We've got an integrator who wants a drone for one customer's site: survey flights, and small cargo runs to outstations with no runway. So it has to be an electric aircraft that takes off and lands vertically and cruises on a fixed wing. It carries 15 kg of payload and cruises at 130 km/h, with two hours in the air. Budget 2 kW for cruise, on 88.8 V nominal, which their ground kit is built around. Ready to fly without payload it should weigh no more than 50 kg. We'd build about 60 a year.

Some things are fixed. The payload is a box up to 300 mm long, 250 wide and 170 high. It hangs from four M6 screws, 176 mm apart across the aircraft and 130 mm along it. They also have a camera turret: a 132 mm ball, 1.2 kg, with an 84 mm neck and four M3 threads on a 67 mm square in its top flange. It must see ahead and straight down, and it mustn't shake with the drives. The shelter is 5.5 m wide and 1.2 m high inside. It travels in a van, so no piece may be over 2.2 m long or 1.2 m wide, and two people have to put wings and tail on without tools.

It lives outdoors, in rain and strong sun, and lands on grass up to 100 mm high. Design for 3 g in flight and a 2.5 g touchdown. The crew will swap batteries, motors and servos themselves in the field, so those need to come out without cutting anything open. How you get there is up to you.

**Design reasoning**

**What the brief asks of the air and the ground**

My mass estimate comes to about 57 kg without payload, over the 50 kg asked, so I size everything at 72 kg. Hover then needs 72 × 9.81 / 4 = 177 N a rotor with four rotors. I rate each motor's mount at 600 N. In flight, 3 g is 2,120 N on the wing. A 2.5 g touchdown is 1,770 N on the feet.

**Separate rotors for lift and for cruise**

Tilting rotors would use fewer motors, but each tilt joint would carry the aircraft's weight near the ground. I take four fixed lift rotors and two pushers, and accept the drag of stopped rotors.

Two booms at x = ±780 mm carry rotors, pushers and tail. The fuselage keeps its nose free for the turret and its middle for the payload. Cross arms for the rotors would add structure that does nothing in cruise. The lift discs are 762 mm across, at y = -615 and 980, clear of the wing ahead and behind. Their midpoint is y = 182 and the payload's is 180, so loading hardly shifts the balance.

The rotors hang under the booms, so the booms stay out of their wake. They lean outward by 10 degrees. A change of 50 N on each rotor then gives 4 × 50 × sin 10° × 0.8 m = 28 N m of yaw, against about 8 N m from motor torque alone. It costs 1.5% of lift.

The tail is an inverted V that ties the booms together and needs two moving surfaces. A flat tailplane with two fins would need three.

**A wing that fits a van**

The span is 4.8 m and the area about 2.04 m². With joints only at the root, a panel with its boom would measure 2.1 by 1.9 m, too wide for the van. So the wing also parts outboard of each boom.

Carbon tubes slide into carbon sleeves. With lift spread evenly, 0.442 N/mm, the root joiner (44.9 × 39 mm) bends by 0.442 × 2,085² / 2 = 961 N m, or 251 MPa. The outer spar (29.9 × 27) sees 353 MPa at its joint. The 16 × 14 tip spar would see about 470 MPa if the skins gave no help. An even spread overstates the tip, but this wing needs a proof load.

A sprung plate catches a grooved pin at each joint, and a button underneath frees it. Power and signals plug in with the same push. A 2 mm foam gasket is squeezed to 1.4 mm round each joint.

**Booms that don't twist the wing**

A boom is a square carbon tube, 40 × 36 mm. The front motor's 600 N acts 723 mm from the first bolt: 434 N m, about 160 MPa at the drilled section. Crush sleeves keep the bolts from squashing the tube.

The same force twists the wing by about 470 N m. Two spars alone would resist that only by bending against each other. A 1 mm braided carbon sleeve round both makes a closed box of about 8,450 mm², with 470,000 / (2 × 8,450) = 28 N/mm of shear.

The tail slides 150 mm into the boom on a second square tube, whose shape takes the torsion. Two toggle latches a side draw it home.

**Skins, ribs and small shells at 60 a year**

Each aircraft has 30 formed skins, 1,800 a year. Laminated sandwich skins would be lighter, but each needs laying up and curing in a mould. I vacuum-form polycarbonate and let carbon tubes carry the main loads. Wing skins are 0.45 mm and tail skins 1.0 mm, too thin to stay flat alone, so they are bonded all over on XPS foam cores. This choice is only part of the excess mass.

Wing ribs and fuselage frames are laser-cut birch plywood; the varnish it needs against damp isn't in the model yet. Tenons locate the frames, and the tubes locate the ribs. Deep or intricate pieces, such as tail roots and hinges, are sintered in PA12 and need no tools. Metal goes mainly into threaded pieces, clamps, locks and the landing gear: 6061-T6 plate and blocks, stainless lock parts.

**Drives**

*Lift.* The cant raises 177 N to 179 N. Ideal power is 179^1.5 / √(2 × 1.225 × 0.456) = 2.3 kW, or about 3.2 kW at the shaft with a 70% efficient rotor. At about 4,400 rpm that is 7.0 N m. The motor is rated at 7 and peaks at 12, so steady hover uses all of its rating. Two bearings carry each direct-drive rotor.

*Cruise.* Each pusher takes 1 kW, at most 1.7 N m at 5,500 rpm, against 3 N m rated. A 17-inch pitch advances 142 km/h at that speed, which leaves 9% slip at 130.

*Control surfaces.* At 130 km/h the air presses with 800 Pa. Even all of that on an aileron's mid-chord gives 800 × 0.0645 × 0.0375 = 1.9 N m, against 2.5 rated. Servo arm and horn are both 22 mm long.

*Turret.* Its own motors drive pan and tilt. It hangs on four silicone dampers of 4 N/mm: √(16,000 / 1.23) / 2π = 18 Hz, a quarter of the rotors' 73 Hz.

**Two packs, and a fuse for each motor**

Two 12-cell packs of 55 Ah in series give 88.8 V and 4.88 kWh. A 300 A fuse and a contactor feed six motor fuses, and each motor has its own lead through the wing. Hover draws about 160 A; all six motors at their peak draw 336 A for seconds. The avionics are fed ahead of the main fuse, so a motor fault leaves the autopilot running. Cables run in the cores' hollows and over the boom tubes.

**Three feet on grass**

One bent 12 mm aluminium bow makes both front legs; a sintered post stands at the rear. In a level 2.5 g landing each front foot takes about 556 N, 250 mm from the bolts. Across the bolt holes the bow's section modulus is 1,171 mm³, so that is 119 MPa, against a yield of 276. If one foot takes both front shares, it is 2 × 556 × 250 / 1,171 = 237 MPa; a 10 mm plate would see 342 and bend. The plate is bent soft and then hardened, since hard plate could crack at this radius. The rear post sees about 18 MPa, against about 45 for sintered PA12.

**Building and servicing it**

Frames go into the front and rear tubs, the side plates join these, and the deck closes them. Wing panels are built on their spars, then skinned. Booms bolt under the inner panels with four M6 each.

In the field, the packs lift out through the front hatch after two straps and their plugs are undone. A lift motor drops out with its plate after four screws, and its controller follows through the same underside. A cruise motor comes out aft on its mount after three. Each servo comes away on its cover, once four screws and the pushrod's pin at the horn are out. The turret leaves downward once the two chin panels are off and four screws are out.

**Check against the brief**

Four things below are still to be worked out, and aren't in the model that follows yet: the cuts in mass, the cuts in drag, the pushers' stop with level blades, and an answer to a failed lift rotor. They all hold up its release, and mass and drag must be settled before the skins' tools are made.

- Payload of 15 kg: to be tested, since hover takes all of the lift motors' rated 7 N m. At 65 kg it would take 6.3; if the mass can't come down, the motors need a higher rating.
- Payload box: met, with about 340 mm of clear length, open sides, and 278 mm of air under a box 170 high. The mounting plate's own bolts are countersunk, since cap heads would stand 6 mm proud and hold a flat-topped box off.
- 50 kg without payload: missed, about 57 kg by estimate. About 7 kg must come off, and the formed skins of hull and booms weigh only about 4 kg, so laminated sandwich there isn't enough. Frames and sintered parts must lose the rest; what each change saves, and costs in moulds, has to be worked out.
- 130 km/h on 2 kW: to be tested, and doubtful. At 70% drive efficiency, 2 kW gives 39 N of thrust, so 72 kg needs a lift-to-drag ratio of 18 with four stopped rotors in the wind. Drag must be calculated and brought under 39 N, first at those rotors; more power instead would cost the two hours.
- Two hours: to be tested. At 2 kW they use 4.0 kWh, which leaves under four minutes of hover with the packs run flat. The cuts in drag must free a reserve.
- 88.8 V: met.
- Shelter: met, 4.80 m wide and 0.97 m high.
- Van: met. The longest piece is the inner panel with its boom, 1.89 m by about 0.93 m with the rotors turned across; the tail is 1.65 by 1.0 m with the pushers turned upright. The wing joiners must be drawn out of the fuselage, since they would make it 1.23 m wide.
- Wings and tail without tools: met, by four sprung locks and four toggle latches.
- Grass: met when level. The pushers clear the ground by 143 mm, the turret by 163. More than 2 degrees nose-up dips the pushers' tips into the grass.
- 3 g: to be tested by loading a wing.
- 2.5 g: to be tested. In a level landing bow and post hold, and the bow also holds if one front foot takes both front shares, at 237 MPa against 276. The frames above them need a drop test.
- Turret fit and view: met. The carrier takes the neck and the 67 mm square, and the ball tilts from 20 degrees above level to 100 below. Vibration: to be tested.
- Rain and sun: to be tested, by spraying the aircraft and measuring the skins' heat, since XPS softens near 75 °C.
- Field swaps: met.

Weak spots that could hurt someone: a touchdown more than 7 degrees nose-up puts a pusher into the ground. The autopilot must stop both with their blades level before touchdown, clear of grass and ground; how to sense that angle and hold it is still open. The arming switch in the nose lies under 0.3 m from a rotor disc, so rotors start only on the ground station's command, with the crew clear. The same command closes the contactor, which the switch only enables, and another opens it after landing, so that the drives are dead while anyone is near. Without a command the contactor stays as it is, so a restart of the autopilot in flight doesn't cut the drives. If one lift rotor fails in hover, the other three can't hold the aircraft level; how it then comes down clear of people is unsolved.

design.py (build123d, millimetres) builds the pieces and their assembly, and ends with product, the parts list, where each made piece names the folder of its shop programs. Its other words: bodies: what moves as one, the first standing still; joins: how the copies of a body hold; joints: a tree, each at 0 in the pose drawn; stops: copies that meet at the end of a range; loops: pins that close a linkage; springs: their two ends; cables: drawn only; order: each copy with the way it comes from, and how far; show: about six seconds of the product at work; yearly: how many are made in a year; spec: the ratings, loads, sizes and flows of such a product; drives: what moves each axis; tools: tool points with their payload; balances: it walks, flies, swims or balances. Part 1 of 6:

FILE: design.py
"""Twin-boom electric VTOL fixed-wing drone. x: to the port wing, y: aft from the root's leading edge, z: up from the ground."""

import math
from bisect import bisect
from collections import namedtuple
from functools import cache
from itertools import accumulate

from build123d import *


# Rated loads: 3 g in flight, 2.5 g on landing, and 600 N at each lift motor

BODY_WALL, WING_WALL, TAIL_WALL, SURFACE_WALL, BOOM_WALL = 1.5, 0.45, 1.0, 1.0, 1.2
PRINT_WALL = 1.6
RIB, FRAME, END_RIB, BEAM = 3, 4, 6, 9
BOND, RIM_BOND = 0.1, 0.18  # glue lines: under a skin; between the rims of two skins, and where a formed wall runs thick
TAPE, TAPE_LAP, TAPE_FOLD = 0.3, 8, 2  # glass tape behind the long seams: its thickness, how far it reaches each way from the parting or back from the edge, and its fold ahead of a trailing edge
PLAY = 0.2  # on each side of a joint that comes apart
SEAM = 0.8  # gap round hatches and covers
LIP = 2.0  # upright rim of a skin, above its parting
DRAFT, SKIRT = 2.0, 4.0  # of the forming tools
CUTTER = 6  # least radius of a routed corner
PILOT, PILOT_CLEAR = 2.3, 3.2  # for 2.9 tapping screws
CLEAR = {3: 3.4, 4: 4.5, 5: 5.5, 6: 6.6, 8: 8.4}  # for metric screws

# Wing
WING_Z = 516  # chord plane
ROOT_X, JOINT_X, TIP_X, HALF_SPAN = 315, 1215, 2250, 2400
PLANFORM = [(ROOT_X, 0, 560), (JOINT_X, 27, 460), (TIP_X, 108, 388)]  # x, leading edge, trailing edge
THICKNESS, CAMBER = 0.12, 0.028
TIP_ROWS = [(TIP_X, 108, 388, 0), (2280, 118, 388, 1), (2305, 142, 391, 4), (2330, 185, 397, 10), (2355, 245, 406, 19), (2380, 320, 417, 29), (HALF_SPAN, 395, 427, 38)]  # x, leading edge, trailing edge, rise
SPIGOT = 12  # of a sintered end in its skins
LIGHT_AT, LIGHT_D = (2282, 215), 12  # under each tip

# Carbon tubes of the wing: outside, bore, y, z from the chord plane
MAIN_SPAR, REAR_SPAR = (48, 45, 140, 12), (22, 20, 350, 11.5)
OUTER_SOCKET, OUTER_SPAR, TIP_SPAR, DOWEL = (33, 30, 205, 10), (29.9, 27, 205, 10), (16, 14, 172, 8), (10, 6, 355, 8)
SPAR_EXTENSION = (*OUTER_SOCKET[:2], *MAIN_SPAR[2:])  # it carries the main spar on beside the outer spar's sleeve
MAIN_JOINER, REAR_JOINER, JOINER_REACH, JOINER_PLAY = (44.9, 39), (19.8, 16), 300, 0.2
REAR_REACH, TUBE_LEAD = 260, 0.6  # the rear joiner enters after the main one; the share of its wall that is chamfered where a tube slides
BOX_WALL, BOX_END = 1, 18  # a carbon sleeve round both spars, from the root to the boom, and its plywood ends: the box that takes the boom's pitching moment
BOX_SPAN, BOX_WAY = (152, 344), (190, 275, 1, 21, 5)  # its ends and core stop short of a feather edge; the cables' way through the core
BOOM_SLOT, OUTER_HOLE = (36, 8, 5.5), (6, 216, 13)  # cables to the boom's socket: width, height, z; to the outer wing: diameter, y, z
SLEEVE_RIB_X, OUTER_RIBS = 915, {"A": 1242, "C": 1620, "D": 1800}  # ribs stand where one tube hands its load to the next
SPAR_END, OUTER_SPAR_END, TIP_SPAR_START = 920, 1806, 1614
RIB_WEB, TRAILING_ROOM = 7, 12  # round lightening holes; behind ribs and cores
CORE_WALL, CORE_MARGINS, CORE_END = 8, (18, 100), 25  # foam between a skin and a hollow; hollows keep this far from both edges; room for the outer lock
GASKET, GASKET_WIDTH, GASKET_INSET, GASKET_RECESS = 2, 4, 1.7, 1  # at each wing joint; the rib that carries it is set back

# Wing locks, from the pin's axis on the joint
ROOT_LOCK_Y, OUTER_LOCK_Y, LOCK_Z = 292, 94, 4
PIN_D, PIN_NECK, PIN_NOSE, PIN_HEAD, PIN_CONE, PIN_FLANGE = 10, 6, 4, 4, 8, (13.5, 2)
PIN_BORE = 11  # the joiners locate the wing, so the pin floats in housing and rib
LOCK_PLATE, LOCK_WIDTH, LOCK_EYE, LOCK_TRAVEL = 4, 19, 11, 2.5
LOCK_TOP, LOCK_SHOULDER, LOCK_BUTTON, BUTTON_WIDTH, BUTTON_HOLE = 7, -12, -22, 7, 9
HOUSING_WIDTH, HOUSING_DEPTH, HOUSING_BOTTOM, HOUSING_TOP, HOUSING_SCREWS = 36, 8, -14.5, 21.5, 28
SPRING_D, SPRING_WIRE, SPRING_COILS, SPRING_FITTED, SPRING_FREE = 4, 0.4, 9, 12, 15.5  # of locks and latches

# Keyed plugs: width, height and length of each half, and length of the nose that enters
PLUG_LENGTH, PLUG_PLAY, PLUG_GRIP = 20, 0.5, 0.02
POWER_PLUG, SMALL_PLUG = (52, 20, PLUG_LENGTH, 10), (34, 13, PLUG_LENGTH, 10)  # they mate as the parts of the airframe go together
DRIVE_PLUG, CRUISE_PLUG = (36, 16, 17, 10), (27, 15, 14, 9)  # three contacts of 4.5 at 7 pitch, or of 3.5 at 5, beside five signal pins; a drive has two such plugs
SOCKET_FLANGE, SOCKET_SCREWS, SOCKET_BOSS = (22, 8, 2.5), 14, 10  # beside the mouth of their sockets: length, reach and thickness; pitch of its screws; depth of their seat
BATTERY_PLUG, SIGNAL_PLUG = (52, 20, PLUG_LENGTH, 12), (14, 8, 10, 5)  # of the packs; of servos and turret
ROOT_PLUG_AT, OUTER_PLUG_AT, BOOM_PLUG_AT, TAIL_PLUG_Z = (215, 13), (262, 11), (250, -11), -31

# Control surfaces: nose radius, chord behind the hinge
AILERON, RUDDERVATOR = (10.5, 75), (8, 80)
AILERON_FROM, AILERON_TO, AILERON_Z, AILERON_THROW, RUDDERVATOR_THROW = 1290, 2150, 5.8, 20, 25
RELIEF = 3.5  # in the corners of a routed notch
AILERON_SHAFT, RUDDERVATOR_SHAFT = (14, 12), (10, 8)  # carbon hinge tubes
HINGE_REACH, HINGE_GAP, HINGE_PLAY, SURFACE_RIB = 12, 1.5, 0.5, 8
AILERON_HANGERS, RUDDERVATOR_HANGERS, HANGER_NECK, HANGER_PLAY = 280, 230, 12, 2  # pitch of the two hinges beside the horn
BUSH_LENGTH, BUSH_WALL, BUSH_PLAY = 10, 1, 0.06  # a plain bush in each of a surface's four hinges
WEB_AT = 12  # the rear web, ahead of the hinge

# Servo wells, from the hinge at the horn
ARM, SERVO_AHEAD, SERVO_TILT, SERVO_EARS_X = 22, 65, 2.5, -18.6
WELL_X, WELL_WIDTH, WELL_LENGTH, WELL_WALL, WELL_FLOOR, WELL_TOP, COVER = -15, 74, 94, 2.5, -12, -3, 2
ROD, ROD_WIDTH, ROD_EYE, ROD_PIN = 3, 9, 4, 3.96
SERVO_SOCKET_AT = (-28, 2)  # x and z on the rear web
SERVO_BAY, SERVO_BAY_TOP, SERVO_BAY_OPEN = (-72, 24, -114), 8.5, 22  # in the core: from and to in x, and its front; its roof, which ends short of the web
BLISTER_WIDTH, BLISTER_DEPTH = 18, 33
SERVO_LENGTH, SERVO_WIDTH, SERVO_UP, SERVO_DOWN, SERVO_AXIS = 40.4, 20, 10, 26.7, 10.1  # standard servo case
SERVO_EARS, SERVO_EAR, SERVO_HOLES, SERVO_SPLINE, SERVO_ARM_TOP = 54.5, 2.5, (49.5, 10), 5.9, 17

# Booms, in their own frame: z from the tube's axis. Rows of y, half width, top, bottom
BOOM_X, BOOM_Z, CANT = 780, 448, 10
BOOM_PARTING = -8
POD_SEAM, BOOM_END, ROOT_SEAM, TAIL_END = -672, 1152, 1531, 1910
ROTOR_YS = (-615, 980)
BOOM = [(-690, 45, 11, -57), (POD_SEAM, 52, 17, -62), (-645, 59, 23, -66), (-615, 61, 28, -68), (-580, 55, 33, -66), (-545, 42, 38, -56), (-500, 34, 42, -43), (-440, 32, 45, -30), (-370, 32, 46, -23), (-300, 32, 46, -22),
        (500, 32, 46, -22), (640, 32, 44, -22), (760, 32, 43, -30), (860, 33, 42, -46), (900, 37, 42, -53), (935, 52, 42, -60), (980, 61, 42, -63), (1025, 52, 41, -60), (1060, 37, 40, -54), (1100, 32, 39, -50), (1170, 32, 37, -46)]
BOOM_FULL = [(-690, 2.2, 2.6), (-600, 2.3, 3.0), (-480, 3.6, 3.4), (-370, 3.8, 3.5), (640, 3.8, 3.5), (850, 4.0, 3.6), (980, 5.0, 4.2), (1170, 4.0, 3.6)]  # y, fullness above and below
POD_NOSE = [(-737, 0, -22, -22), (-730, 15, -11, -33), (-712, 30, -1, -45), (-692, 43, 9, -55)]
TAIL_BOOM = [(BOOM_END, 32, 37.5, -47, 4.0, 3.6, -8), (1250, 32, 35, -42, 3.8, 3.4, -7), (1330, 31, 33, -31, 3.4, 3.2, -5), (1410, 30, 31, -26, 3.0, 3.0, -3), (ROOT_SEAM, 30, 30, -29, 2.5, 2.5, 0),
             (1700, 31, 31, -33, 2.2, 2.2, 0), (1860, 32, 32, -32, 2, 2, 0), (TAIL_END, 32, 32, -32, 2, 2, 0)]  # with fullness above and below, and the widest line
BOOM_TUBE, TAIL_TUBE, TAIL_REACH = (40, 36, 5), (35.9, 33.5, 2.95), 150  # square: outside, bore, corner radius
TUBE_FROM, TAIL_TUBE_TO = -640, 1735
CRUSH_SLEEVE = (6.4, 10, 70)  # through lug and tube, round each bolt: bore, outside, length
BOOM_FORMERS, END_FORMER, BOOM_TAPE = (-230, -70, 40, 460), 48, (-630, 1030)
HARDPOINT, HARDPOINT_WALL, HARDPOINT_BASE, HARDPOINT_EAR, HARDPOINT_EAR_TOP = 16, 3, -20, 8, 5
LUG, LUG_WALL, LUG_NECK, LUG_FOOT = 16, 4, 16, 6
FAIRING_FROM, FAIRING_TO, FAIRING_WIDTH = 70, 440, 46
CATCH_Y, CATCH_Z = 1140, 6  # where the bail of each toggle latch bears on its hook
TOGGLE_WIDTH, TOGGLE_SHEET, TOGGLE_WIRE, TOGGLE_TOP, TOGGLE_TAIL = 18, 1, 2, 11, -48  # toggle latch 50 x 18, from the hook, x forward
TOGGLE_PIVOT, BAIL_PIVOT, TOGGLE_SCREWS, CATCH_SCREWS = (-17, 6.2), (-22, 4.6), (-25, -39), (7, 10)

# Lift drives, in the boom's frame
POD_SCREWS = (58, 80)  # pitch of the four heads on each pod
POD_SLEEVE, POD_SLEEVE_LENGTHS = (4.3, 8), ((36, 48), (59, 59))  # the screws clamp through these: bore and outside; ahead and behind, in each pod
POD_SCREW_LENGTHS = {36: 45, 48: 55, 59: 65}  # by the sleeve's length
POD_PLUG_X, POD_PILOT = 39, 24
POD_OPENING = (101, 103, 36)
MOTOR_PLATE, MOTOR_PLATE_TOP, POD_POST, SLEEVE_WALL = (70, 98, 6), -23, 12, 2.5
Motor = namedtuple("Motor", "bell height base stator stack teeth bolts bearing")
LIFT = Motor(bell=96, height=48, base=84, stator=87, stack=27, teeth=24, bolts=(5, 50), bearing=(12, 28, 8))
PUSHER = Motor(bell=72, height=56, base=64, stator=62, stack=30, teeth=12, bolts=(4, 38), bearing=(10, 22, 6))
PROP_PILOT, PROP_BOLTS, PROP_PLATE, HUB_D, LIFT_HUB, PUSHER_HUB = 10, 30, 3, 44, 14, 24
ESC_SIZE, ESC_TOP, ESC_SCREWS, ESC_EAR = (40, 100, 20), -26, (33, 40), 4
ESC_YS, TAIL_ESC_Y, TAIL_ESC_HEIGHT = (-503, 866), 1704, 11
MOUNT_D, MOUNT_FLANGE, MOUNT_COLLAR, MOUNT_BORE = 58, 12, 3, 16  # of a pusher
TAIL_PLUG_X = 14  # the two plugs on its back
MOUNT_LEAD_WAY = (12, 0, -20)  # for the phase leads: diameter, x, y

# Propellers
LIFT_D, PUSHER_D = 762, 610
LIFT_BLADE = [(14, 30, 10, 0), (40, 36, 9, 12), (75, 62, 8, 22), (115, 80, 7, 18), (170, 74, 6, 13), (240, 59, 4.5, 10), (310, 44, 3.2, 8), (350, 36, 2.6, 7), (LIFT_D / 2, 24, 2, 7)]  # radius, chord, thickness, pitch angle
PUSHER_BLADE = [(0, 50, 29, 0, 4), (12, 47, 28, 1, 3.8), (24, 39, 24, 9, 3.2), (38, 34, 17, 24, 2.5), (58, 37, 12, 30, 2.1), (90, 45, 9.5, 28, 2), (130, 50, 7.5, 25, 2), (185, 44, 6, 20.5, 2), (240, 34, 4.5, 16.5, 2),
                (280, 25, 3.7, 14.5, 2), (PUSHER_D / 2, 16, 3, 13.5, 2)]  # with the section's fullness; 17 inch of pitch gives 130 km/h at 5500 rpm
ROTOR_ANGLES, PUSHER_ANGLES = (45, 114, -22, 88), (46, -12)

# Tail: s runs along a leg from the boom's axis
TAIL_SLOPE, APEX_RADIUS = 36, 245
LEG_FROM, LEG_TO, HORN_S = 82, 768, 408
TAIL_TE, TAIL_LE, TAIL_SWEEP, TAIL_THICKNESS = 1895, 1538, 0.135, 0.09
TAIL_SPAR, TAIL_SPAR_FROM, TAIL_SPAR_TO = (16, 14, 1695, 0), 25, 815
APEX_DOWELS, APEX_REACH, APEX_SCREW_X, DOWEL_LEAD = (1715, 1800), 30, 18, 1

# Fuselage: rows of y, half width, top, bottom
NOSE_Y, TAIL_Y = -862, 945
FUSELAGE = [(NOSE_Y, 0, 394, 394), (-840, 42, 409, 377), (-800, 73, 427, 359), (-735, 101, 456, 337), (-620, 128, 495, 303), (-490, 143, 525, 274), (-340, 149, 549, 258), (-200, 150, 563, 256),
            (-30, 150, 574, 256), (160, 150, 581, 256), (370, 147, 576, 256), (590, 136, 557, 258), (750, 124, 536, 268), (860, 114, 515, 297), (920, 86, 496, 370), (TAIL_Y, 0, 473, 473)]
NOSE_DROOP, TAIL_DROOP, FRONT_KINK, REAR_KINK = 8.2, 6.8, -12, 586  # the chine falls from the wing toward both ends; the deck is parted at each kink
DECK_FULL, HULL_FULL, HULL_BELLY = 2.1, 6.5, 0.055
FRONT_BLEND = (ROOT_X, -200, 165, 200)  # centre and half axes of the root's blends, in plan
REAR_BLEND = (215, 660, 85, 89)
BAY_FRONT, BAY_ROOF, BAY_CORNER, TUB_EDGE = -22, 456, 65, 7  # payload bay
BAY_REAR = 590

# Hatches: half width, front, back, corner radius
FRONT_HATCH, REAR_HATCH = (120, -500, -55, 28), (100, 596, 815, 35)
RIM_OUT, RIM_IN, RIM_SEAT, RIM_DEPTH, SEAL_WIDTH, SEAL_FREE = 11, 10, 3.5, 6, 6, 3
HINGE_WIDTH, HINGE_LEAF, KNUCKLE_D, HINGE_PIN, HINGE_RISE, HATCH_SWING = 46, 21, 7, 3, 3.8, 115
LATCH_WIDTH, LATCH_LENGTH, KEEPER_LENGTH, LATCH_HEIGHT, LATCH_ANGLES = 17, 34, 10, 6.5, (-50, 65)
BOLT_WIDTH, BOLT, BOLT_LENGTH, BOLT_NOSE, BOLT_TRAVEL, BOLT_KNOB = 8, 3, 24, 5, 6, 18
CAP_Y, CAP_SIZE, CAP_SCREWS = -754, (64, 58), (53, 47)  # half axes of the nose cap, and of its screws
ANTENNA_D, ANTENNA_HEIGHT, ANTENNA_Z = 56, 14, 412
STUB_SPLITS = (-160, 60, 400, 626)  # of the fairings under the wing stubs
BEACON_Y, BEACON, BEACON_HOLE = 368, (30, 8, 4), 5  # it lies across the spine
CHIN_FROM, CHIN_TO, CHIN_EDGE, CHIN_CORNERS = -700, -460, (346, 322), (10, 30)  # height of its edge and radius of its corner, ahead and behind
CHIN_SCREWS = ((-680, 337), (-615, 324), (-545, 322), (-482, 303))  # y and z on each side
RIVET_NUT = (5, 7, 6.6)  # M3, as set: diameter, length, and diameter of its bulb
CHIN_OPENING, CHIN_HOLE, CHIN_BELLY_SCREWS = (66, -650, -490, 12), 106, ((14, -675), (78, -500))  # the turret comes out through it on its carrier
PITOT_Y, PITOT_Z, PITOT_TIP, PITOT_D = -765, 322, -835, 6
PITOT_CORE, PITOT_PITCH, STATIC_AT, STATIC_HOLE = (2, 3), 8, 24, 0.8  # the inner tube, the mast's two passages, and the ring of static holes

# Turret
TURRET_AT, BALL_D, BALL_WIDTH, TURRET_NECK, PAN_Z, TURRET_LOOK = (0, -556, 229), 132, 84, 84, 78, 20
TURRET_COVER_X, TURRET_COVER_SCREW = 48, (-25, 23)  # the seam of each side cover; y and z of its screw
TURRET_SHELF_Z, BUFFER, BUFFER_PITCH, CARRIER, TURRET_SCREWS = 332, 15, 104, 2.5, 67
BUFFER_WAIST, BUFFER_ENDS, BUFFER_VENT = (9, 11), (2, 5), 1.5  # bore and outside; its plates with stud and with hole
TURRET_FLANGE, TURRET_TOP, TURRET_SWAY = (104, 6), 122, 5

# Fuselage frame
SIDE_X, SIDE_PLATE, FLOOR_Z, TRAY_Z = 114, 6, 292, 432
SPLICE, SPLICE_Z, SPLICE_YS, SPLICE_HOLE = (3, 260, 15), 471, (-70, 550), 17  # carbon strips through the tubs' end walls, which close the side plates' notches
NOSE_FRAME_Y, BATTERY_FRAME_Y, REAR_FRAME_Y, TRAY_END = -640, -472, 762, 880
DECK_FRAME_YS, PAYLOAD_YS, PAYLOAD_X, BEAM_WIDTH, BEAM_Z = (70, 440), (85, 275), 88, 40, 474
TENON, PAYLOAD_PLATE, PAYLOAD_SPACER, FLOOR_WINDOW_YS = 40, 6, 20, (-430, -346, -200, -150, -68)

# Landing gear
GEAR_Y, GEAR_TOP, GEAR_PLATE, GEAR_BEND = -272, 254, 12, 30
GEAR_SHOULDER, GEAR_KNEE, GEAR_SLOPE, GEAR_WIDTHS, GEAR_TOE = 122, 315, 47, (62, 28), 8
SHOE_WALL, SHOE_HEIGHT = 3, 24
GEAR_BOLTS, GEAR_SPACER, GEAR_FRAMES = (130, 34), 20, 89
POST_FOOT_Y, POST_SECTIONS, POST_BOLTS, POST_FLANGE, FOOT = 885, ((70, 44), (30, 20)), (56, 56), (72, 84), (20, 10)
POST_WALL, POST_FLARE, CLINCH_NUT = 3.5, 3, (8.7, 0.9, 11, 4)  # the nut, M6: diameter and depth of its shank, and of its body

# Electrics
PACK, PACK_FRONT, STRAP, STRAP_YS = (102, 350, 125), -469.8, (25, 1.5), (-410, -190)
BATTERY_STOP, STOP_GAP, STOP_PAD = (180, 30), 4, 6  # foam takes up the packs' tolerance
PACK_HANDLE, PACK_PLUG_BACK, PACK_PLUG_SCREWS, PACK_PLUG_EAR = (180, 28, 2), 28, 64, 4
SWITCH_AT, SWITCH_D = (-700, 385), 12  # y and z on the nose's port side, where it is pressed from ahead of the rotors
BUS_AT, BUS_BAR, BUS_PITCH, BUS_ROOM = (61, 481), (72, 20, 3), 26, 30  # the return bar: x and z of its middle stud; height inside its cover
BUS_BASE, BUS_RISE, BUS_POCKET, BUS_SCREWS = (96, 42, 8), 7, (13.4, 18, 5.8), (86, 28)  # its base, how far this lies above the studs, the pocket for each stud's head, and the pitch of its screws
CABLE_LUGS = {16: (13, 2, 30, 7.5, 5.5, 11), 25: (14, 2, 34, 9, 7, 13)}  # by the wire's section: the palm's width and thickness, length, and the barrel's outside, bore and length
SENSOR_AT = (-98, 500)  # y and z on the port side plate
BOARD, BOARD_CORNER, BOARD_HOLES, BOARD_AT, STANDOFF = (100, 56, 1.6), 3, (92, 48), (0, 765), 8
UNITS = {"autopilot": (46, 90, 28), "radio": (44, 70, 18), "satellite receiver": (40, 52, 14), "control receiver": (40, 24, 12), "airspeed sensor": (26, 20, 10),
         "fuse": (40, 100, 42), "contactor": (66, 61, 72), "current sensor": (28, 44, 22), "motor fuses": (70, 132, 36), "avionics fuses": (44, 60, 24),
         "regulator": (34, 60, 18), "servo regulator": (34, 60, 26)}  # width, length without the ears, height
UNIT_EAR = 2.5


# ---------------------------------------------------------------- places

UP = (Align.CENTER, Align.CENTER, Align.MIN)
DOWN = (Align.CENTER, Align.CENTER, Align.MAX)
FAR = 1200


def facing(point, way, x_dir=None):
    """A place whose z points that way."""
    return Plane(origin=point, x_dir=x_dir, z_dir=way).location


def across(place, flip="X"):
    """A place's mirror image on the other side of the aircraft, for a piece that is mirrored, or is symmetric, in its own axis flip."""
    plane = Plane(place)
    image = lambda v: Vector(-v.X, v.Y, v.Z)
    return Plane(image(plane.origin), image(plane.x_dir) * (-1 if flip == "X" else 1), image(plane.z_dir) * (-1 if flip == "Z" else 1)).location


def both(*places, flip="X"):
    """The port places, then their starboard twins."""
    return [*places, *(across(place, flip) for place in places)]


def corners(x_pitch, y_pitch):
    return [(x * x_pitch / 2, y * y_pitch / 2) for y in (-1, 1) for x in (1, -1)]


def on_skin(solid, point, way, x_dir=None):
    """The place, z outward, where a line from point first meets a solid."""
    point, way = Vector(point), Vector(way)
    hits = [hit for face in solid.faces() for hit in face.find_intersection_points(Axis(point, way)) if (hit[0] - point).dot(way) > 0]
    at, normal = min(hits, key=lambda hit: (hit[0] - point).length)
    normal *= -math.copysign(1, normal.dot(way))
    return facing(at, normal, x_dir and Vector(x_dir) - normal * normal.dot(Vector(x_dir)))


# ---------------------------------------------------------------- curves and lofts

def sin(degrees):
    return math.sin(math.radians(degrees))


def cos(degrees):
    return math.cos(math.radians(degrees))


def tan(degrees):
    return math.tan(math.radians(degrees))


def mix(a, b, share):
    return a + (b - a) * share


def ease(share):
    share = min(max(share, 0), 1)
    return share * share * (3 - 2 * share)


def steps(a, b, count):
    return [mix(a, b, k / count) for k in range(count + 1)]


def row_at(rows, at, key=lambda v: v):
    """The row at a station, on curves that pass through the given rows and never overshoot them."""
    places = [key(row[0]) for row in rows]
    k = min(max(bisect(places, key(at)) - 1, 0), len(rows) - 2)
    length = places[k + 1] - places[k]
    t = (key(at) - places[k]) / length

    def slope(j, i):
        rates = [(rows[m + 1][i] - rows[m][i]) / (places[m + 1] - places[m]) for m in (j - 1, j) if 0 <= m < len(rows) - 1]
        return 2 * rates[0] * rates[-1] / (rates[0] + rates[-1]) if rates[0] * rates[-1] > 0 else 0

    return [mix(rows[k][i], rows[k + 1][i], t * t * (3 - 2 * t)) + length * t * (1 - t) * ((1 - t) * slope(k, i) - t * slope(k + 1, i)) for i in range(1, len(rows[0]))]


def bow(angle, full):
    """A point of the unit superellipse: full is 2 for a circle and 4 for a rounded square."""
    radius = (abs(cos(angle)) ** full + abs(sin(angle)) ** full) ** (-1 / full)
    return radius * cos(angle), radius * sin(angle)


def arch(y, half, rim, crown, full, belly=0.0, count=20):
    """Half a section across y, from rim to rim over its crown. The sides have draft, and curve in further by belly times the height."""
    height = min(abs(crown - rim), 4 * half)
    return [Vector(u * (half - height * v * (tan(DRAFT) + belly * v)), y, mix(rim, crown, v)) for u, v in (bow(a, full) for a in steps(0, 180, count))]


def pacing(rows):
    """Mean run along rows of points, so that the sections of a loft share their knots."""
    runs = [[0, *accumulate((b - a).length for a, b in zip(row, row[1:]))] for row in rows]
    return [sum(column) / len(rows) for column in zip(*runs)]


def inset(grid, depth, side):
    """The points of a skin, moved inward along its normals. side: 1 for a skin that arches upward, -1 for one that hangs."""

    def rate(line, k):
        if 0 < k < len(line) - 1:
            before, after = line[k] - line[k - 1], line[k + 1] - line[k]
            return before * (after.length / before.length) + after * (before.length / after.length)
        way = 1 if k == 0 else -1
        return ((line[k + way] - line[k]).normalized() * 1.5 - (line[k + 2 * way] - line[k + way]).normalized() * 0.5) * way

    columns = list(zip(*grid))
    normals = [[rate(row, j).cross(rate(columns[j], i)).normalized() for j in range(len(row))] for i, row in enumerate(grid)]
    inward = -math.copysign(1, normals[len(grid) // 2][len(grid[0]) // 2].Z) * side
    out = []
    for i, (row, ways) in enumerate(zip(grid, normals)):
        moved = [p + n * inward * depth for p, n in zip(row, ways)]
        for end in (0, -1):  # the rim is upright, so its inside lies a whole wall further in
            along = rate(columns[end], i)
            across = Vector(-along.Y, along.X, 0).normalized()
            across *= math.copysign(1, across.dot(row[len(row) // 2] - row[end]))
            short = depth - (moved[end] - row[end]).dot(across)
            for j in range(len(row) // 2):
                moved[j if end == 0 else -1 - j] += across * short * 0.6 ** j
        out.append(moved)
    return out


def plug(grid, parting, depth=0.0, bent=False):
    """The solid under a skin, smaller by depth all round. It reaches a little past the parting, a height or a function of y. bent: its sections are curved in plan."""
    level = parting if callable(parting) else lambda y: parting
    middle = grid[len(grid) // 2][len(grid[0]) // 2]
    side = 1 if middle.Z > level(middle.Y) else -1
    sections, pace = [], pacing(grid)
    for k, (drawn, row) in enumerate(zip(grid, inset(grid, depth, side) if depth else grid)):
        across = (drawn[0] - drawn[-1]).normalized()
        down = Vector(0, 0, -side) if bent else ((drawn[0] + drawn[-1]) / 2 - drawn[len(drawn) // 2]).normalized()
        if k in (0, len(grid) - 1):  # the ends stay flat
            normal = across.cross(down).normalized()
            station = sum(p.dot(normal) for p in row) / len(row)
            row = [p + normal * (station - p.dot(normal)) for p in row]
        elif len(grid) == 3:  # a ruled skin needs its ends only
            continue
        feet = [row[-1] - across * tan(DRAFT) * SKIRT, Vector(0, row[len(row) // 2].Y), row[0] + across * tan(DRAFT) * SKIRT]
        feet = [p + down * ((level(p.Y) - side * (SKIRT + depth) - p.Z) / down.Z) for p in feet]
        sole = Edge.make_spline(feet) if bent else Edge.make_line(feet[0], feet[-1])
        sections.append(Wire([Edge.make_spline(row, parameters=pace), Edge.make_line(row[-1], feet[0]), sole, Edge.make_line(feet[-1], row[0])]))
    return Solid.make_loft(sections, ruled=len(sections) == 2)


def seam_tape(above, below, parting, stations):
    """A strip behind the seam on the +x side of two skins. above and below: the solids under their glue lines; parting: a function of y."""
    sections = []
    for y in stations:
        seats = [Plane(on_skin(above if z > 0 else below, (FAR, y, parting(y) + z), (-1, 0, 0))) for z in steps(-TAPE_LAP, TAPE_LAP, 5)]
        back, face = [seat.origin for seat in seats], [seat.origin - Vector(TAPE / seat.z_dir.X, 0, 0) for seat in seats[::-1]]
        splines = [Edge.make_spline(row, parameters=list(range(len(row)))) for row in (back, face)]
        sections.append(Wire([splines[0], Edge.make_line(back[-1], face[0]), splines[1], Edge.make_line(face[-1], back[0])]))
    with BuildPart() as tape:
        add(Solid.make_loft(sections))
    return tape.part


def block(x0, x1, y0, y1, z0, z1):
    return Solid.make_box(abs(x1 - x0), abs(y1 - y0), abs(z1 - z0), Plane((min(x0, x1), min(y0, y1), min(z0, z1))))


def cut_through(solid, plane):
    """A solid's section on a plane, laid flat for a sketch."""
    return plane.to_local_coords(max((solid & Face.make_rect(4 * FAR, 4 * FAR, plane)).faces(), key=lambda face: face.area))


def patch(x0, x1, y0, y1, radius=0.0):
    """A rectangle between four sides, for a sketch."""
    with BuildSketch() as sketch:
        with Locations(((x0 + x1) / 2, (y0 + y1) / 2)):
            RectangleRounded(abs(x1 - x0), abs(y1 - y0), radius) if radius else Rectangle(abs(x1 - x0), abs(y1 - y0))
    return sketch.sketch


def oval(y, half, top, bottom, above, below, widest, depth=0.0):
    """A whole section across y, smaller by depth; it starts at the bottom."""
    half, top, bottom = half - depth, top - depth, bottom + depth
    points = []
    for angle in steps(-90, 270, 32)[:-1]:
        u, v = bow(angle, above if sin(angle) > 0 else below)
        points.append(Vector(u * half, y, widest + v * (top - widest if v > 0 else widest - bottom)))
    return Wire([Edge.make_spline(points, periodic=True, parameters=list(range(33)))])


# ---------------------------------------------------------------- aerofoils

def half_thickness(share):
    """NACA four-digit thickness, for a section as thick as it is long."""
    share = min(max(share, 0), 1)
    return 5 * (0.2969 * share ** 0.5 - 0.126 * share - 0.3516 * share ** 2 + 0.2843 * share ** 3 - 0.1036 * share ** 4)


def camber(share):
    return CAMBER * (1 - ((share - 0.4) / (0.4 if share < 0.4 else 0.6)) ** 2)


def wing_height(share, chord, side, thickness=THICKNESS, bend=1.0):
    return side * LIP + chord * (bend * camber(share) + side * (thickness - 2 * LIP / chord) * half_thickness(share))


def chord_shares(count=20):
    return [(1 - cos(a)) / 2 for a in steps(0, 180, count)]


def wing_edges(x):
    """Leading and trailing edge at x."""
    a, b = PLANFORM[:2] if x <= JOINT_X else PLANFORM[1:]
    return [mix(a[i], b[i], (x - a[0]) / (b[0] - a[0])) for i in (1, 2)]


def tail_edges(s):
    return TAIL_LE + TAIL_SWEEP * s, TAIL_TE


INNER, OUTER, LEG = (ROOT_X, JOINT_X, wing_edges, THICKNESS, 1), (JOINT_X, TIP_X, wing_edges, THICKNESS, 1), (LEG_FROM, LEG_TO, tail_edges, TAIL_THICKNESS, 0)


@cache
def panel_grid(panel, side):
    """A panel's upper or lower skin, with z from the chord plane; it runs on a little past both ends."""
    x0, x1, edges, *section = panel
    (front0, back0), (front1, back1), grid = edges(x0), edges(x1), []
    for t in (-0.02, 0.5, 1.02):
        front, back = mix(front0, front1, t), mix(back0, back1, t)
        grid.append([Vector(mix(x0, x1, t), mix(front, back, s), mix(wing_height(s, back0 - front0, side, *section), wing_height(s, back1 - front1, side, *section), t)) for s in chord_shares()])
    return grid


@cache
def panel_plug(panel, side, depth=0.0):
    return plug(panel_grid(panel, side), 0, depth)


def panel_wall(panel):
    return TAIL_WALL if panel == LEG else WING_WALL


def panel_line(panel, x, side, bond=BOND):
    """Points (y, z) of the glue line under a skin at x."""
    first, _, last = inset(panel_grid(panel, side), panel_wall(panel) + bond, side)
    x0, x1 = (sum(p.X for p in row) / len(row) for row in (first, last))
    return [tuple(mix(a, b, (x - x0) / (x1 - x0)))[1:] for a, b in zip(first, last)]


def panel_wire(panel, x, bond=BOND):
    """The outline of the room between a panel's skins at x."""
    upper, lower = ([Vector(x, *p) for p in panel_line(panel, x, side, bond)] for side in (1, -1))
    splines = [Edge.make_spline(row, parameters=pacing(panel_grid(panel, side))) for row, side in ((upper, 1), (lower, -1))]
    return Wire([splines[0], Edge.make_line(upper[-1], lower[-1]), splines[1], Edge.make_line(lower[0], upper[0])])


def panel_core(panel, x0, x1, bond=BOND):
    return Solid.make_loft([panel_wire(panel, x, bond) for x in (x0, x1)], ruled=True)


def foil(front, back, thickness, bend=0.0, wall=0.0):
    """A closed aerofoil in y and z, from the upper trailing edge round the nose. With a wall, it is the hollow inside that aerofoil."""
    chord, lip = back - front, min(LIP, (back - front) / 50)
    half = lambda s: lip * min(6 * s ** 0.5, 1) + (thickness * chord - 2 * lip) * half_thickness(s)
    point = lambda s, side: (mix(front, back, s), chord * bend * camber(s) + side * half(s))
    if wall:
        first, last = 3 * wall / chord, 0.85
        point = lambda s, side: (mix(front, back, mix(first, last, s)), chord * bend * camber(mix(first, last, s)) + side * (half(mix(first, last, s)) - wall) * min(5 * s ** 0.5, 1))
    return [*(point(s, 1) for s in chord_shares(12)[::-1]), *(point(s, -1) for s in chord_shares(12)[1:])]


FOIL_PACE = pacing([[Vector(p) for p in foil(0, 300, 0.1)]])


def foil_wire(place, points):
    """An aerofoil on the y-z plane of a place."""
    points = [(place * Pos(0, y, z)).position for y, z in points]
    return Wire([Edge.make_spline(points, parameters=FOIL_PACE), Edge.make_line(points[-1], points[0])])


# ---------------------------------------------------------------- fuselage

def chine(y):
    """Height of the fuselage's widest line."""
    return WING_Z + min(y - FRONT_KINK, 0) * tan(NOSE_DROOP) - max(y - REAR_KINK, 0) * tan(TAIL_DROOP)


def fuselage_angle(y):
    return math.degrees(math.acos(1 - 2 * (y - NOSE_Y) / (TAIL_Y - NOSE_Y)))


def fuselage_y(angle):
    return mix(NOSE_Y, TAIL_Y, (1 - cos(angle)) / 2)


def fuselage_row(y):
    return row_at(FUSELAGE, y, fuselage_angle)


def stub_height(x, y, side):
    """The wing's surface carried inboard round the root's blends."""
    (fx, fy, fa, fb), (rx, ry, ra, rb) = FRONT_BLEND, REAR_BLEND
    front, back = wing_edges(x)
    ahead = y - front if x >= fx else math.hypot((fx - x) * fb / fa, y - fy) - fb
    behind = back - y if x >= rx else math.hypot((rx - x) * rb / ra, ry - y) - ry + wing_edges(rx)[1]
    ahead, behind = max(ahead, 0), max(behind, 0)
    return chine(y) + wing_height(ahead / (ahead + behind), ahead + behind, side)


def deck_section(spine, x, y, winged, side):
    """From the rim at (x, y) over the spine to the other rim. In plan it bends toward the wing's edges; winged is 0 on the plain body and 1 on the wing."""
    crown = lambda at: fuselage_row(at)[1] if side > 0 else chine(at) - min(fuselage_row(at)[1] - chine(at), 45)
    points = []
    for angle in steps(0, 180, 28):
        u, v = bow(angle, mix(DECK_FULL, 2, winged))
        px, py = u * x, mix(spine, y, u * u)
        body = mix(chine(y) + side * LIP, crown(spine) + side * LIP * ease(1 - x / 60), v)
        wing = mix(crown(py), stub_height(abs(px), py, side), ease(abs(px) / min(x, 230))) if winged else body
        points.append(Vector(px, py, mix(body, wing, winged)))
    return points


@cache
def deck_grid(side):
    """The back of the fuselage with both wing stubs (1), or the stubs' undersides (-1)."""
    (fx, fy, fa, fb), (rx, ry, ra, rb) = FRONT_BLEND, REAR_BLEND
    plain = lambda angles: [(y, fuselage_row(y)[0], y, 0) for y in map(fuselage_y, angles)]
    stations = plain([2, 4.5, 8, 12, 17, *steps(23, fuselage_angle(fy - 50), 8)])
    stations += [(fy + fb * sin(a) + 140 * (a / 90) ** 2, fx - fa * cos(a), fy + fb * sin(a), ease(a / 55)) for a in steps(0, 90, 7)]
    for spine, x, t in ((160, 352, 0), (180, 388, 0.02), (202, 418, 0.1), (226, 436, 0.22), (252, 444, 0.35), (280, 446, 0.48), (308, 444, 0.61), (334, 436, 0.74), (358, 420, 0.87), (380, 395, 0.97), (402, 360, 1), (424, 322, 1), (446, 285, 1), (468, 249, 1)):
        stations.append((spine, x, mix(*wing_edges(x), (1 - cos(180 * t)) / 2), 1))
    depth = ry - wing_edges(rx)[1]
    stations += [(ry - depth * cos(a) - 80 * (1 - a / 90) ** 2, rx - ra * depth / rb * sin(a), ry - depth * cos(a), ease((90 - a) / 75)) for a in steps(0, 90, 4)]
    stations += plain([*steps(fuselage_angle(ry + 40), 168, 5), 172, 175.5, 178])
    return [deck_section(*station, side) for station in stations]


def hull_section(y, shrink=0.0):
    """Toward both ends the sections are raked square to the chine, so that the tubs leave their tools."""
    half, _, bottom = fuselage_row(y)
    rake = tan(NOSE_DROOP + DRAFT) * ease((BAY_FRONT - 60 - y) / 420) - tan(TAIL_DROOP + DRAFT) * ease((y - BAY_REAR - 15) / 220)
    bottom = mix(bottom, fuselage_row(y + rake * (chine(y) - bottom))[2], ease(half / 110 - 0.3))
    points = arch(y, half - shrink, chine(y) - LIP, bottom + shrink - LIP * ease(1 - half / 60), mix(2.2, HULL_FULL, (half / 150) ** 3), HULL_BELLY, 28)
    return [p + Vector(0, rake * (chine(y) - p.Z), 0) for p in points]


def tub_end(y, way):
    """Sections that round off a tub toward its flat end wall at y."""
    return [hull_section(y - way * TUB_EDGE * (sin(80) - sin(a)), TUB_EDGE * (1 - cos(a))) for a in (0, 20, 40, 60, 80)]


@cache
def front_hull_grid():
    last = BAY_FRONT - TUB_EDGE
    stations = [*map(fuselage_y, [2, 4.5, 8, 12, 17, *steps(23, fuselage_angle(last - 110), 10)]), *(last - d for d in (64, 36, 18, 7))]
    return [*map(hull_section, stations), *tub_end(BAY_FRONT, 1)]


@cache
def rear_hull_grid():
    first = BAY_REAR + TUB_EDGE
    stations = [*(first + d for d in (7, 18, 36, 64)), *map(fuselage_y, [*steps(fuselage_angle(first + 105), 168, 7), 172, 175.5, 178])]
    return [*tub_end(BAY_REAR, -1)[::-1], *map(hull_section, stations)]


@cache
def bay_grid():
    """The roof of the payload bay, which curls down to the tubs at both ends."""
    corner = [(BAY_CORNER * (sin(70) - sin(a)), BAY_CORNER * (1 - cos(a))) for a in (86, 70, 52, 35, 17, 0)] + [(run, 0) for run in (80, 115, 175, 260)]
    stations = [*((BAY_FRONT + run, drop) for run, drop in corner), *((BAY_REAR - run, drop) for run, drop in corner[::-1])]
    return [arch(y, fuselage_row(y)[0], WING_Z - LIP, BAY_ROOF - drop, HULL_FULL, 0, 28) for y, drop in stations]


@cache
def deck_plug(depth=0.0, side=1):
    return plug(deck_grid(side), chine, depth, bent=True)


@cache
def hull_plug(grid, depth=0.0):
    return plug(grid(), WING_Z if grid is bay_grid else chine, depth)


def parted(side, gap=RIM_BOND / 2):
    """All that lies above (1) or below (-1) the chine."""
    ys = (NOSE_Y - 200, FRONT_KINK, REAR_KINK, TAIL_Y + 200)
    outline = [*((-700, y, chine(y) + side * gap) for y in ys), (-700, ys[-1], WING_Z + side * 400), (-700, ys[0], WING_Z + side * 400)]
    return Solid.extrude(Face(Wire.make_polygon(outline)), (1400, 0, 0))


# ---------------------------------------------------------------- booms and blades

BOOM_STATIONS = [*steps(-690, -540, 8), -515, -485, -450, -410, -365, -310, -240, -150, -40, 100, 250, 400, 520, 610, 690, 755, 805, 842, 870, *steps(890, 1170, 14)]


def boom_row(y):
    """Half width, top, bottom, and fullness above and below."""
    return (*row_at(BOOM, y), *row_at(BOOM_FULL, y))


def boom_grid(side, stations=BOOM_STATIONS):
    rows = [(y, *boom_row(y)) for y in stations]
    return [arch(y, half, BOOM_PARTING + side * LIP, *((top, above) if side > 0 else (bottom, below))) for y, half, top, bottom, above, below in rows]


@cache
def boom_plug(side, depth=0.0):
    return plug(boom_grid(side), BOOM_PARTING, depth)


def boom_wire(y, depth=BOOM_WALL + BOND):
    """The outline of the room between the boom's skins at y."""
    halves = []
    for side in (1, -1):
        before, _, after = inset(boom_grid(side, steps(y - 2, y + 2, 2)), depth, side)
        halves.append([mix(a, b, (y - a.Y) / (b.Y - a.Y)) for a, b in zip(before, after)])
    upper, lower = halves
    pace = list(range(len(upper)))
    return Wire([Edge.make_spline(upper, parameters=pace), Edge.make_line(upper[-1], lower[-1]), Edge.make_spline(lower, parameters=pace), Edge.make_line(lower[0], upper[0])])


def tail_boom_loft(y0, y1, depth=0.0):
    return Solid.make_loft([oval(y, *row_at(TAIL_BOOM, y), depth) for y in steps(y0, y1, 6)])


def blade(rows, hand):
    """A blade along +x that thrusts toward +z; hand 1 turns anticlockwise about z."""
    sections = []
    for radius in steps(rows[0][0], rows[-1][0], 12):
        chord, thick, angle = row_at(rows, radius)
        place = Pos(radius, 0, 0) * Rot(hand * angle, 0, 0)
        point = lambda share, z: (place * Pos(0, hand * (0.4 - share) * chord, z)).position
        edge = 0.4 + thick / 12
        back = [point(0, edge), point(0.38, 0.6 * thick + 0.02 * chord), point(1, 0.6)]
        face = [point(1, -0.6), point(0.38, 0.02 * chord - 0.4 * thick), point(0, -edge)]
        sections.append(Wire([Edge.make_spline(back, parameters=[0, 0.38, 1]), Edge.make_line(back[-1], face[0]), Edge.make_spline(face, parameters=[0, 0.62, 1]), Edge.make_line(face[-1], back[0])]))
    return Solid.make_loft(sections)


# ---------------------------------------------------------------- standard parts

CAP_HEADS = {3: (5.5, 3, 2.5), 4: (7, 4, 3), 5: (8.5, 5, 4), 6: (10, 6, 5)}  # ISO 4762: diameter, height, key
BUTTON_HEADS = {3: (5.7, 1.65, 2), 4: (7.6, 2.2, 2.5), 5: (9.5, 2.75, 3), 6: (10.5, 3.3, 4)}  # ISO 7380
SUNK_HEADS = {5: (11.2, 3.1, 3), 6: (13.44, 3.72, 4)}  # ISO 10642
LOCK_NUTS = {3: (5.5, 4), 4: (7, 5), 6: (10, 7)}  # ISO 10511: across flats, height
WASHERS = {6: (6.4, 12, 1.6), 8: (8.4, 16, 1.6)}  # ISO 7089
HEXAGON, HEX_HEAD, HEX_NUT, SPRING_WASHER = 13, 5.3, 6.8, (8.1, 14.8, 2)  # M8: across flats; heights to ISO 4017 and ISO 4032; DIN 127 B, pressed flat
TAPPING = (2.9, 5.5, 2.4)


@cache
def make_cap_screw(d, length):
    head, height, key = CAP_HEADS[d]
    with BuildPart() as screw:
        Cylinder(head / 2, height, align=UP)
        Cylinder(d / 2, length, align=DOWN)
        with BuildSketch(Plane.XY.offset(height)):
            RegularPolygon(key / 2, 6, major_radius=False)
        extrude(amount=-0.6 * height, mode=Mode.SUBTRACT)
    return screw.part


@cache
def make_button_screw(d, length):
    head, height, key = BUTTON_HEADS[d]
    with BuildPart() as screw:
        Cone(head / 2, 0.3 * head, height, align=UP)
        Cylinder(d / 2, length, align=DOWN)
        with BuildSketch(Plane.XY.offset(height)):
            RegularPolygon(key / 2, 6, major_radius=False)
        extrude(amount=-0.7 * height, mode=Mode.SUBTRACT)
    return screw.part


@cache
def make_sunk_screw(d, length):
    head, height, key = SUNK_HEADS[d]
    with BuildPart() as screw:
        Cone(d / 2, head / 2, height, align=DOWN)
        Cylinder(d / 2, length, align=DOWN)
        with BuildSketch():
            RegularPolygon(key / 2, 6, major_radius=False)
        extrude(amount=-0.6 * height, mode=Mode.SUBTRACT)
    return screw.part


@cache
def make_tapping_screw(length):
    d, head, height = TAPPING
    with BuildPart() as screw:
        Cone(head / 2, 0.4 * head, height, align=UP)
        Cylinder(d / 2, length, align=DOWN)
        with Locations(Pos(0, 0, height), Pos(0, 0, height) * Rot(0, 0, 90)):
            Box(d, 0.7, height, mode=Mode.SUBTRACT)
    return screw.part


@cache
def make_lock_nut(d):
    flats, height = LOCK_NUTS[d]
    with BuildPart() as nut:
        with BuildSketch():
            RegularPolygon(flats / 2, 6, major_radius=False)
        extrude(amount=0.7 * height)
        Cylinder(0.47 * flats, height, align=UP)
        Hole(d / 2)
    return nut.part


def make_hex_bolt(length):
    with BuildPart() as bolt:
        with BuildSketch():
            RegularPolygon(HEXAGON / 2, 6, major_radius=False)
        extrude(amount=HEX_HEAD)
        Cylinder(4, length, align=DOWN)
    return bolt.part


def make_hex_nut():
    with BuildPart() as nut:
        with BuildSketch():
            RegularPolygon(HEXAGON / 2, 6, major_radius=False)
            Circle(4, mode=Mode.SUBTRACT)
        extrude(amount=HEX_NUT)
    return nut.part


def make_cable_lug(section):
    """Its palm lies on z = 0, and the wire leaves along +y."""
    width, thickness, length, outside, bore, barrel = CABLE_LUGS[section]
    end = length - width / 2
    with BuildPart() as lug:
        with BuildSketch():
            Circle(width / 2)
            add(patch(-width / 2, width / 2, 0, end - barrel))
            Circle(CLEAR[8] / 2, mode=Mode.SUBTRACT)
        extrude(amount=thickness)
        with Locations(facing((0, end, outside / 2), (0, 1, 0))):
            Cylinder(outside / 2, barrel + 1, align=DOWN)
            Hole(bore / 2, barrel)
    return lug.part


@cache
def make_sleeve(bore, outside, length):
    """A washer, spacer, insert, coil spring or length of tube, from z = 0."""
    with BuildPart() as sleeve:
        with BuildSketch():
            Circle(outside / 2)
            if bore:
                Circle(bore / 2, mode=Mode.SUBTRACT)
        extrude(amount=length)
    return sleeve.part


def make_washer(d):
    return make_sleeve(*WASHERS[d])


@cache
def make_insert(d, length):
    with BuildPart() as insert:
        Cylinder((d + 1) / 2, length, align=DOWN)
        Hole(d / 2)
    return insert.part


@cache
def make_tube(section, length, lead=None):
    """Roll-wrapped carbon tube along z, about its middle. lead: the ends of a sliding fit are chamfered "outside" or "inside"."""
    outside, bore, *_ = section
    with BuildPart() as tube:
        with BuildSketch():
            Circle(outside / 2)
            Circle(bore / 2, mode=Mode.SUBTRACT)
        extrude(amount=length / 2, both=True)
        if lead:
            chamfer(tube.edges().filter_by(GeomType.CIRCLE).group_by(SortBy.RADIUS)[-(lead == "outside")], TUBE_LEAD * (outside - bore) / 2)
    return tube.part

def square(tube, grow=0.0):
    """The outline of a square tube, larger by grow all round."""
    half = tube[0] / 2 + grow
    return patch(-half, half, -half, half, tube[2] + grow)


def square_bar(tube, y0, y1, grow=0.0):
    return Solid.extrude(Plane.XZ.offset(-y0) * square(tube, grow).face(), (0, y1 - y0, 0))


def make_clinch_nut():
    shank, depth, body, height = CLINCH_NUT
    with BuildPart() as nut:
        Cylinder(body / 2, height, align=UP)
        Cylinder(shank / 2, depth, align=DOWN)
        Hole(3)
    return nut.part


def make_rivet_nut():
    """As set in a skin. Its small head sinks flush"""
    d, length, bulb = RIVET_NUT
    with BuildPart() as nut:
        Cylinder(d / 2, length, align=DOWN)
        with Locations((0, 0, -BODY_WALL - RIM_BOND)):
            Cylinder(bulb / 2, 1, align=DOWN)
        Hole(1.5)
    return nut.part


def make_bush(shaft):
    """Along x, about its middle."""
    with BuildPart() as bush:
        with BuildSketch(Plane.YZ):
            Circle(shaft[0] / 2 + BUSH_WALL)
            Circle((shaft[0] + BUSH_PLAY) / 2, mode=Mode.SUBTRACT)
        extrude(amount=BUSH_LENGTH / 2, both=True)
    return bush.part


def bush_seat(shaft):
    return shaft[0] + 2 * BUSH_WALL + BOND


def make_spring():
    return make_sleeve(SPRING_D - 2 * SPRING_WIRE, SPRING_D, SPRING_FITTED)


@cache
def make_shoulder_screw():
    with BuildPart() as screw:
        add(make_cap_screw(4, ROD + PLAY))
        split(bisect_by=Plane.XY)
        Cylinder(ROD_PIN / 2, ROD + PLAY, align=DOWN)
        Cylinder(1.5, ROD + PLAY + 4, align=DOWN)
    return screw.part


@cache
def make_socket(size, gripping=False):
    """The fixed half of a plug, behind z = 0. Its mouth has two cut corners, which key it."""
    with BuildPart() as socket:
        extrude(Pos(0, 0, -PLAY) * plug_outline(size), -size[2])
        extrude(plug_mouth(size, (PLUG_PLAY + PLUG_GRIP) * gripping), -size[3] - 1, mode=Mode.SUBTRACT)
    return socket.part


def socket_screw_places(size, z):
    """On a drive socket's flange."""
    return [Pos(way * SOCKET_SCREWS / 2, (size[1] + SOCKET_FLANGE[1]) / 2, z) for way in (1, -1)]


@cache
def make_flanged_socket(size):
    """Two screws hold it by a flange on its +y side."""
    length, reach, thickness = SOCKET_FLANGE
    with BuildPart() as socket:
        add(make_socket(size, True))
        extrude(Pos(0, 0, -PLAY) * patch(-length / 2, length / 2, size[1] / 2 - 2, size[1] / 2 + reach, 3), -thickness)
        with Locations(*socket_screw_places(size, -PLAY)):
            Hole(PILOT_CLEAR / 2)
    return socket.part


@cache
def make_plug(size):
    with BuildPart() as part:
        extrude(Pos(0, 0, PLAY) * plug_outline(size), size[2])
        extrude(Pos(0, 0, PLAY) * plug_mouth(size, PLUG_PLAY), -size[3])
        chamfer(part.faces().sort_by(Axis.Z)[0].edges(), min(0.6, size[1] / 20))
    return part.part


def plug_mouth(size, play):
    with BuildSketch() as mouth:
        Rectangle(size[0] - 4 - 2 * play, size[1] - 4 - 2 * play)
        chamfer(mouth.vertices().group_by(Axis.Y)[-1], min(2.5, size[1] / 5))
    return mouth.sketch


def plug_outline(size, grow=0.0):
    return patch(-size[0] / 2 - grow, size[0] / 2 + grow, -size[1] / 2 - grow, size[1] / 2 + grow, min(3, size[1] / 4) + grow)


def plug_window(size):
    return plug_outline(size, BOND)


# ---------------------------------------------------------------- motors: the base's face is z = 0, and the shaft points to +z

MOTOR_BASE, MOTOR_CAP, MOTOR_SEAT, MAGNET = 7, 4, 3, 2.2


def stack_start(motor):
    return (MOTOR_BASE + motor.height - MOTOR_SEAT - MOTOR_CAP - motor.stack) / 2


def bearing_heights(motor):
    return 1, motor.height - 12 - motor.bearing[2]


@cache
def make_stator(motor):
    (bolt, circle), (_, outside, width), radius = motor.bolts, motor.bearing, motor.stator / 2
    with BuildPart() as stator:
        Cylinder(motor.base / 2, MOTOR_BASE, align=UP)
        Cylinder(outside / 2 + 2, bearing_heights(motor)[1] + width, align=UP)
        with BuildSketch(Plane.XY.offset(stack_start(motor))):
            Circle(radius)
            with PolarLocations(0.86 * radius, motor.teeth):
                Rectangle(0.4 * radius, 2.2 * radius / motor.teeth, mode=Mode.SUBTRACT)
            with PolarLocations(0.5 * radius + 2, 6):
                Circle(0.1 * radius, mode=Mode.SUBTRACT)
        extrude(amount=motor.stack / 2)
        with BuildSketch(Plane.XY.offset(stack_start(motor))):
            Circle(radius)
            Circle(0.58 * radius, mode=Mode.SUBTRACT)
            with PolarLocations(0.86 * radius, motor.teeth):
                Rectangle(0.4 * radius, 2.2 * radius / motor.teeth, mode=Mode.SUBTRACT)
        extrude(amount=motor.stack)
        Hole(outside / 2 - 2)
        with Locations((0, 0, 0), (0, 0, bearing_heights(motor)[1])):
            Cylinder(outside / 2, width + 1, align=UP, mode=Mode.SUBTRACT)
        with PolarLocations(circle / 2, 4, 45):
            Cylinder(bolt / 2, MOTOR_BASE, align=UP, mode=Mode.SUBTRACT)
    return stator.part


@cache
def make_windings(motor):
    radius, start = motor.stator / 2, stack_start(motor)
    with BuildPart() as windings:
        with BuildSketch(Plane.XY.offset(start)):
            with PolarLocations(0.8 * radius, motor.teeth):
                Rectangle(0.26 * radius, 2.1 * radius / motor.teeth)
        extrude(amount=motor.stack)
        with Locations((0, 0, start - 2), (0, 0, start + motor.stack)):
            add(make_sleeve(1.32 * radius, 1.9 * radius, 2))
    return windings.part


@cache
def make_motor_bearing(motor):
    bore, outside, width = motor.bearing
    with BuildPart() as bearing:
        add(make_sleeve(bore, outside, width))
        with Locations((0, 0, -0.5), (0, 0, width - 0.5)):
            add(make_sleeve(bore + 4, outside - 4, 1), mode=Mode.SUBTRACT)
    return bearing.part


@cache
def make_bell(motor, hub):
    radius, height, bore = motor.bell / 2, motor.height, motor.bearing[0]
    inside, cap = motor.stator / 2 + 0.5, height - MOTOR_SEAT - MOTOR_CAP
    with BuildPart() as bell:
        with BuildSketch(Plane.XZ):
            Polygon((0, 0.2), (bore / 2 + 1.5, 0.2), (bore / 2 + 1.5, 0.95), (bore / 2 - 0.03, 0.95), (bore / 2 - 0.03, height - 11.95), (bore / 2 + 1.5, height - 11.95), (bore / 2 + 1.5, height - 10),
                    (HUB_D / 2 - 3, height - 10), (HUB_D / 2 - 3, cap), (inside + MAGNET, cap), (inside + MAGNET, MOTOR_BASE + 1), (radius, MOTOR_BASE + 1), (radius, cap + 1), (radius - 3, cap + MOTOR_CAP),
                    (HUB_D / 2, cap + MOTOR_CAP), (HUB_D / 2, height), (PROP_PILOT / 2 - 0.03, height), (PROP_PILOT / 2 - 0.03, height + hub - 2), (PROP_PILOT / 2 - 1, height + hub - 1), (0, height + hub - 1), align=None)
        revolve(axis=Axis.Z)
        with BuildSketch(Plane.XY.offset(stack_start(motor))):
            with PolarLocations(inside + MAGNET / 2 + 0.2, motor.teeth * 7 // 6):
                Rectangle(MAGNET + 0.4, 4 * inside / motor.teeth)  # magnets
        extrude(amount=motor.stack)
        with BuildSketch(Plane.XY.offset(cap)):
            with PolarLocations((HUB_D / 2 + radius - 4) / 2, 6):
                Circle((radius - HUB_D / 2 - 8) / 2)  # cooling holes
        extrude(amount=MOTOR_CAP, mode=Mode.SUBTRACT)
        with Locations((0, 0, height)):
            with PolarLocations(PROP_BOLTS / 2, 4, 45):
                Cylinder(2, 10, align=DOWN, mode=Mode.SUBTRACT)
    return bell.part


@cache
def make_controller(height):
    """Its back is z = 0, and its fins hang below."""
    width, length, _ = ESC_SIZE
    with BuildPart() as case:
        extrude(patch(-width / 2, width / 2, -length / 2, length / 2, 6), -height)
        with Locations((0, 0, -height)):
            with GridLocations(5, 1, 7, 1):
                Box(3, length, round(height / 3), align=UP, mode=Mode.SUBTRACT)
        with Locations(*((x, y, -ESC_EAR) for x, y in corners(*ESC_SCREWS))):
            Box(9, 9, height, align=DOWN, mode=Mode.SUBTRACT)
            Hole(PILOT_CLEAR / 2)
    return case.part


@cache
def make_lift_propeller(hand):
    """It thrusts toward +z."""
    with BuildPart() as prop:
        Cylinder(HUB_D / 2, LIFT_HUB)
        with PolarLocations(0, 2):
            add(blade(LIFT_BLADE, hand))
        Hole(PROP_PILOT / 2)
        with PolarLocations(PROP_BOLTS / 2, 4, 45):
            Hole(CLEAR[4] / 2)
    return prop.part


# ---------------------------------------------------------------- servo: its ears lie on z = 0, and the output's axis is z

SERVO_MIDDLE = SERVO_AXIS - SERVO_LENGTH / 2


@cache
def make_servo_case():
    with BuildPart() as case:
        with BuildSketch(Plane.XY.offset(-SERVO_DOWN)):
            with Locations((SERVO_MIDDLE, 0)):
                RectangleRounded(SERVO_LENGTH, SERVO_WIDTH, 1)
        extrude(amount=SERVO_UP + SERVO_DOWN)
        with BuildSketch():
            with Locations((SERVO_MIDDLE, 0)):
                RectangleRounded(SERVO_EARS, SERVO_WIDTH, 1.6)
                with GridLocations(*SERVO_HOLES, 2, 2):
                    Circle(PILOT_CLEAR / 2 + 0.2, mode=Mode.SUBTRACT)  # the bore of the eyelets that come in its ears
        extrude(amount=SERVO_EAR)
        with Locations((0, 0, SERVO_UP)):
            Cylinder(6.5, 1.6, align=UP)
        with Locations((0, 0, SERVO_UP - 4)):
            Cylinder(SERVO_SPLINE / 2 + 0.04, 8, align=UP, mode=Mode.SUBTRACT)
    return case.part


@cache
def make_servo_arm():
    """The output shaft with its clamped aluminium arm, which points to -y."""
    with BuildPart() as arm:
        with Locations((0, 0, SERVO_UP - 3.9)):
            Cylinder(SERVO_SPLINE / 2, SERVO_ARM_TOP - SERVO_UP + 5.4, align=UP)
        with BuildSketch(Plane.XY.offset(SERVO_ARM_TOP)):
            Circle(6)
            SlotCenterPoint((0, -ARM / 2), (0, 0), 8)
            with Locations((0, -ARM)):
                Circle(1.5, mode=Mode.SUBTRACT)
        extrude(amount=-5)
    return arm.part


# ---------------------------------------------------------------- control surfaces, from the hinge: x along it, y aft

AILERON_X = (AILERON_FROM + AILERON_TO) / 2
AILERON_SWEEP = math.degrees(math.atan2(PLANFORM[1][2] - PLANFORM[2][2], TIP_X - JOINT_X))
AILERON_LENGTH = AILERON_TO - AILERON_FROM
AILERON_HINGE = Pos(AILERON_X, wing_edges(AILERON_X)[1] - AILERON[1], AILERON_Z) * Rot(0, 0, -AILERON_SWEEP)  # in the wing's frame
AILERON_DROOP = Rot(-math.degrees(math.atan2(AILERON_Z, AILERON[1])), 0, 0)
RUDDERVATOR_LENGTH = LEG_TO - LEG_FROM - 2 * HINGE_PLAY
RUDDERVATOR_HINGE = Pos(HORN_S, TAIL_TE - RUDDERVATOR[1], 0)  # in the leg's frame
SERVO_FRAME = Rot(SERVO_TILT, 0, 0)
SERVO_Z = WELL_FLOOR + SERVO_WIDTH / 2
SERVO_PLACE = SERVO_FRAME * facing((SERVO_EARS_X, -SERVO_AHEAD, SERVO_Z), (1, 0, 0), (0, 1, 0))
ROD_ENDS = [(SERVO_FRAME * Pos(0, y, z)).position for y, z in ((-SERVO_AHEAD, SERVO_Z - ARM), (0, -ARM))]
ROD_LENGTH = (ROD_ENDS[1] - ROD_ENDS[0]).length
WELL_BACK = -WEB_AT - RIB - BOND
WELL_SCREWS = [(WELL_X + x, WELL_BACK - WELL_LENGTH / 2 + y) for x, y in corners(WELL_WIDTH - 11, WELL_LENGTH - 11)]


def surface_slope(surface):
    radius, chord = surface
    return math.degrees(math.asin(radius / math.hypot(chord, LIP)) - math.atan2(LIP, chord))
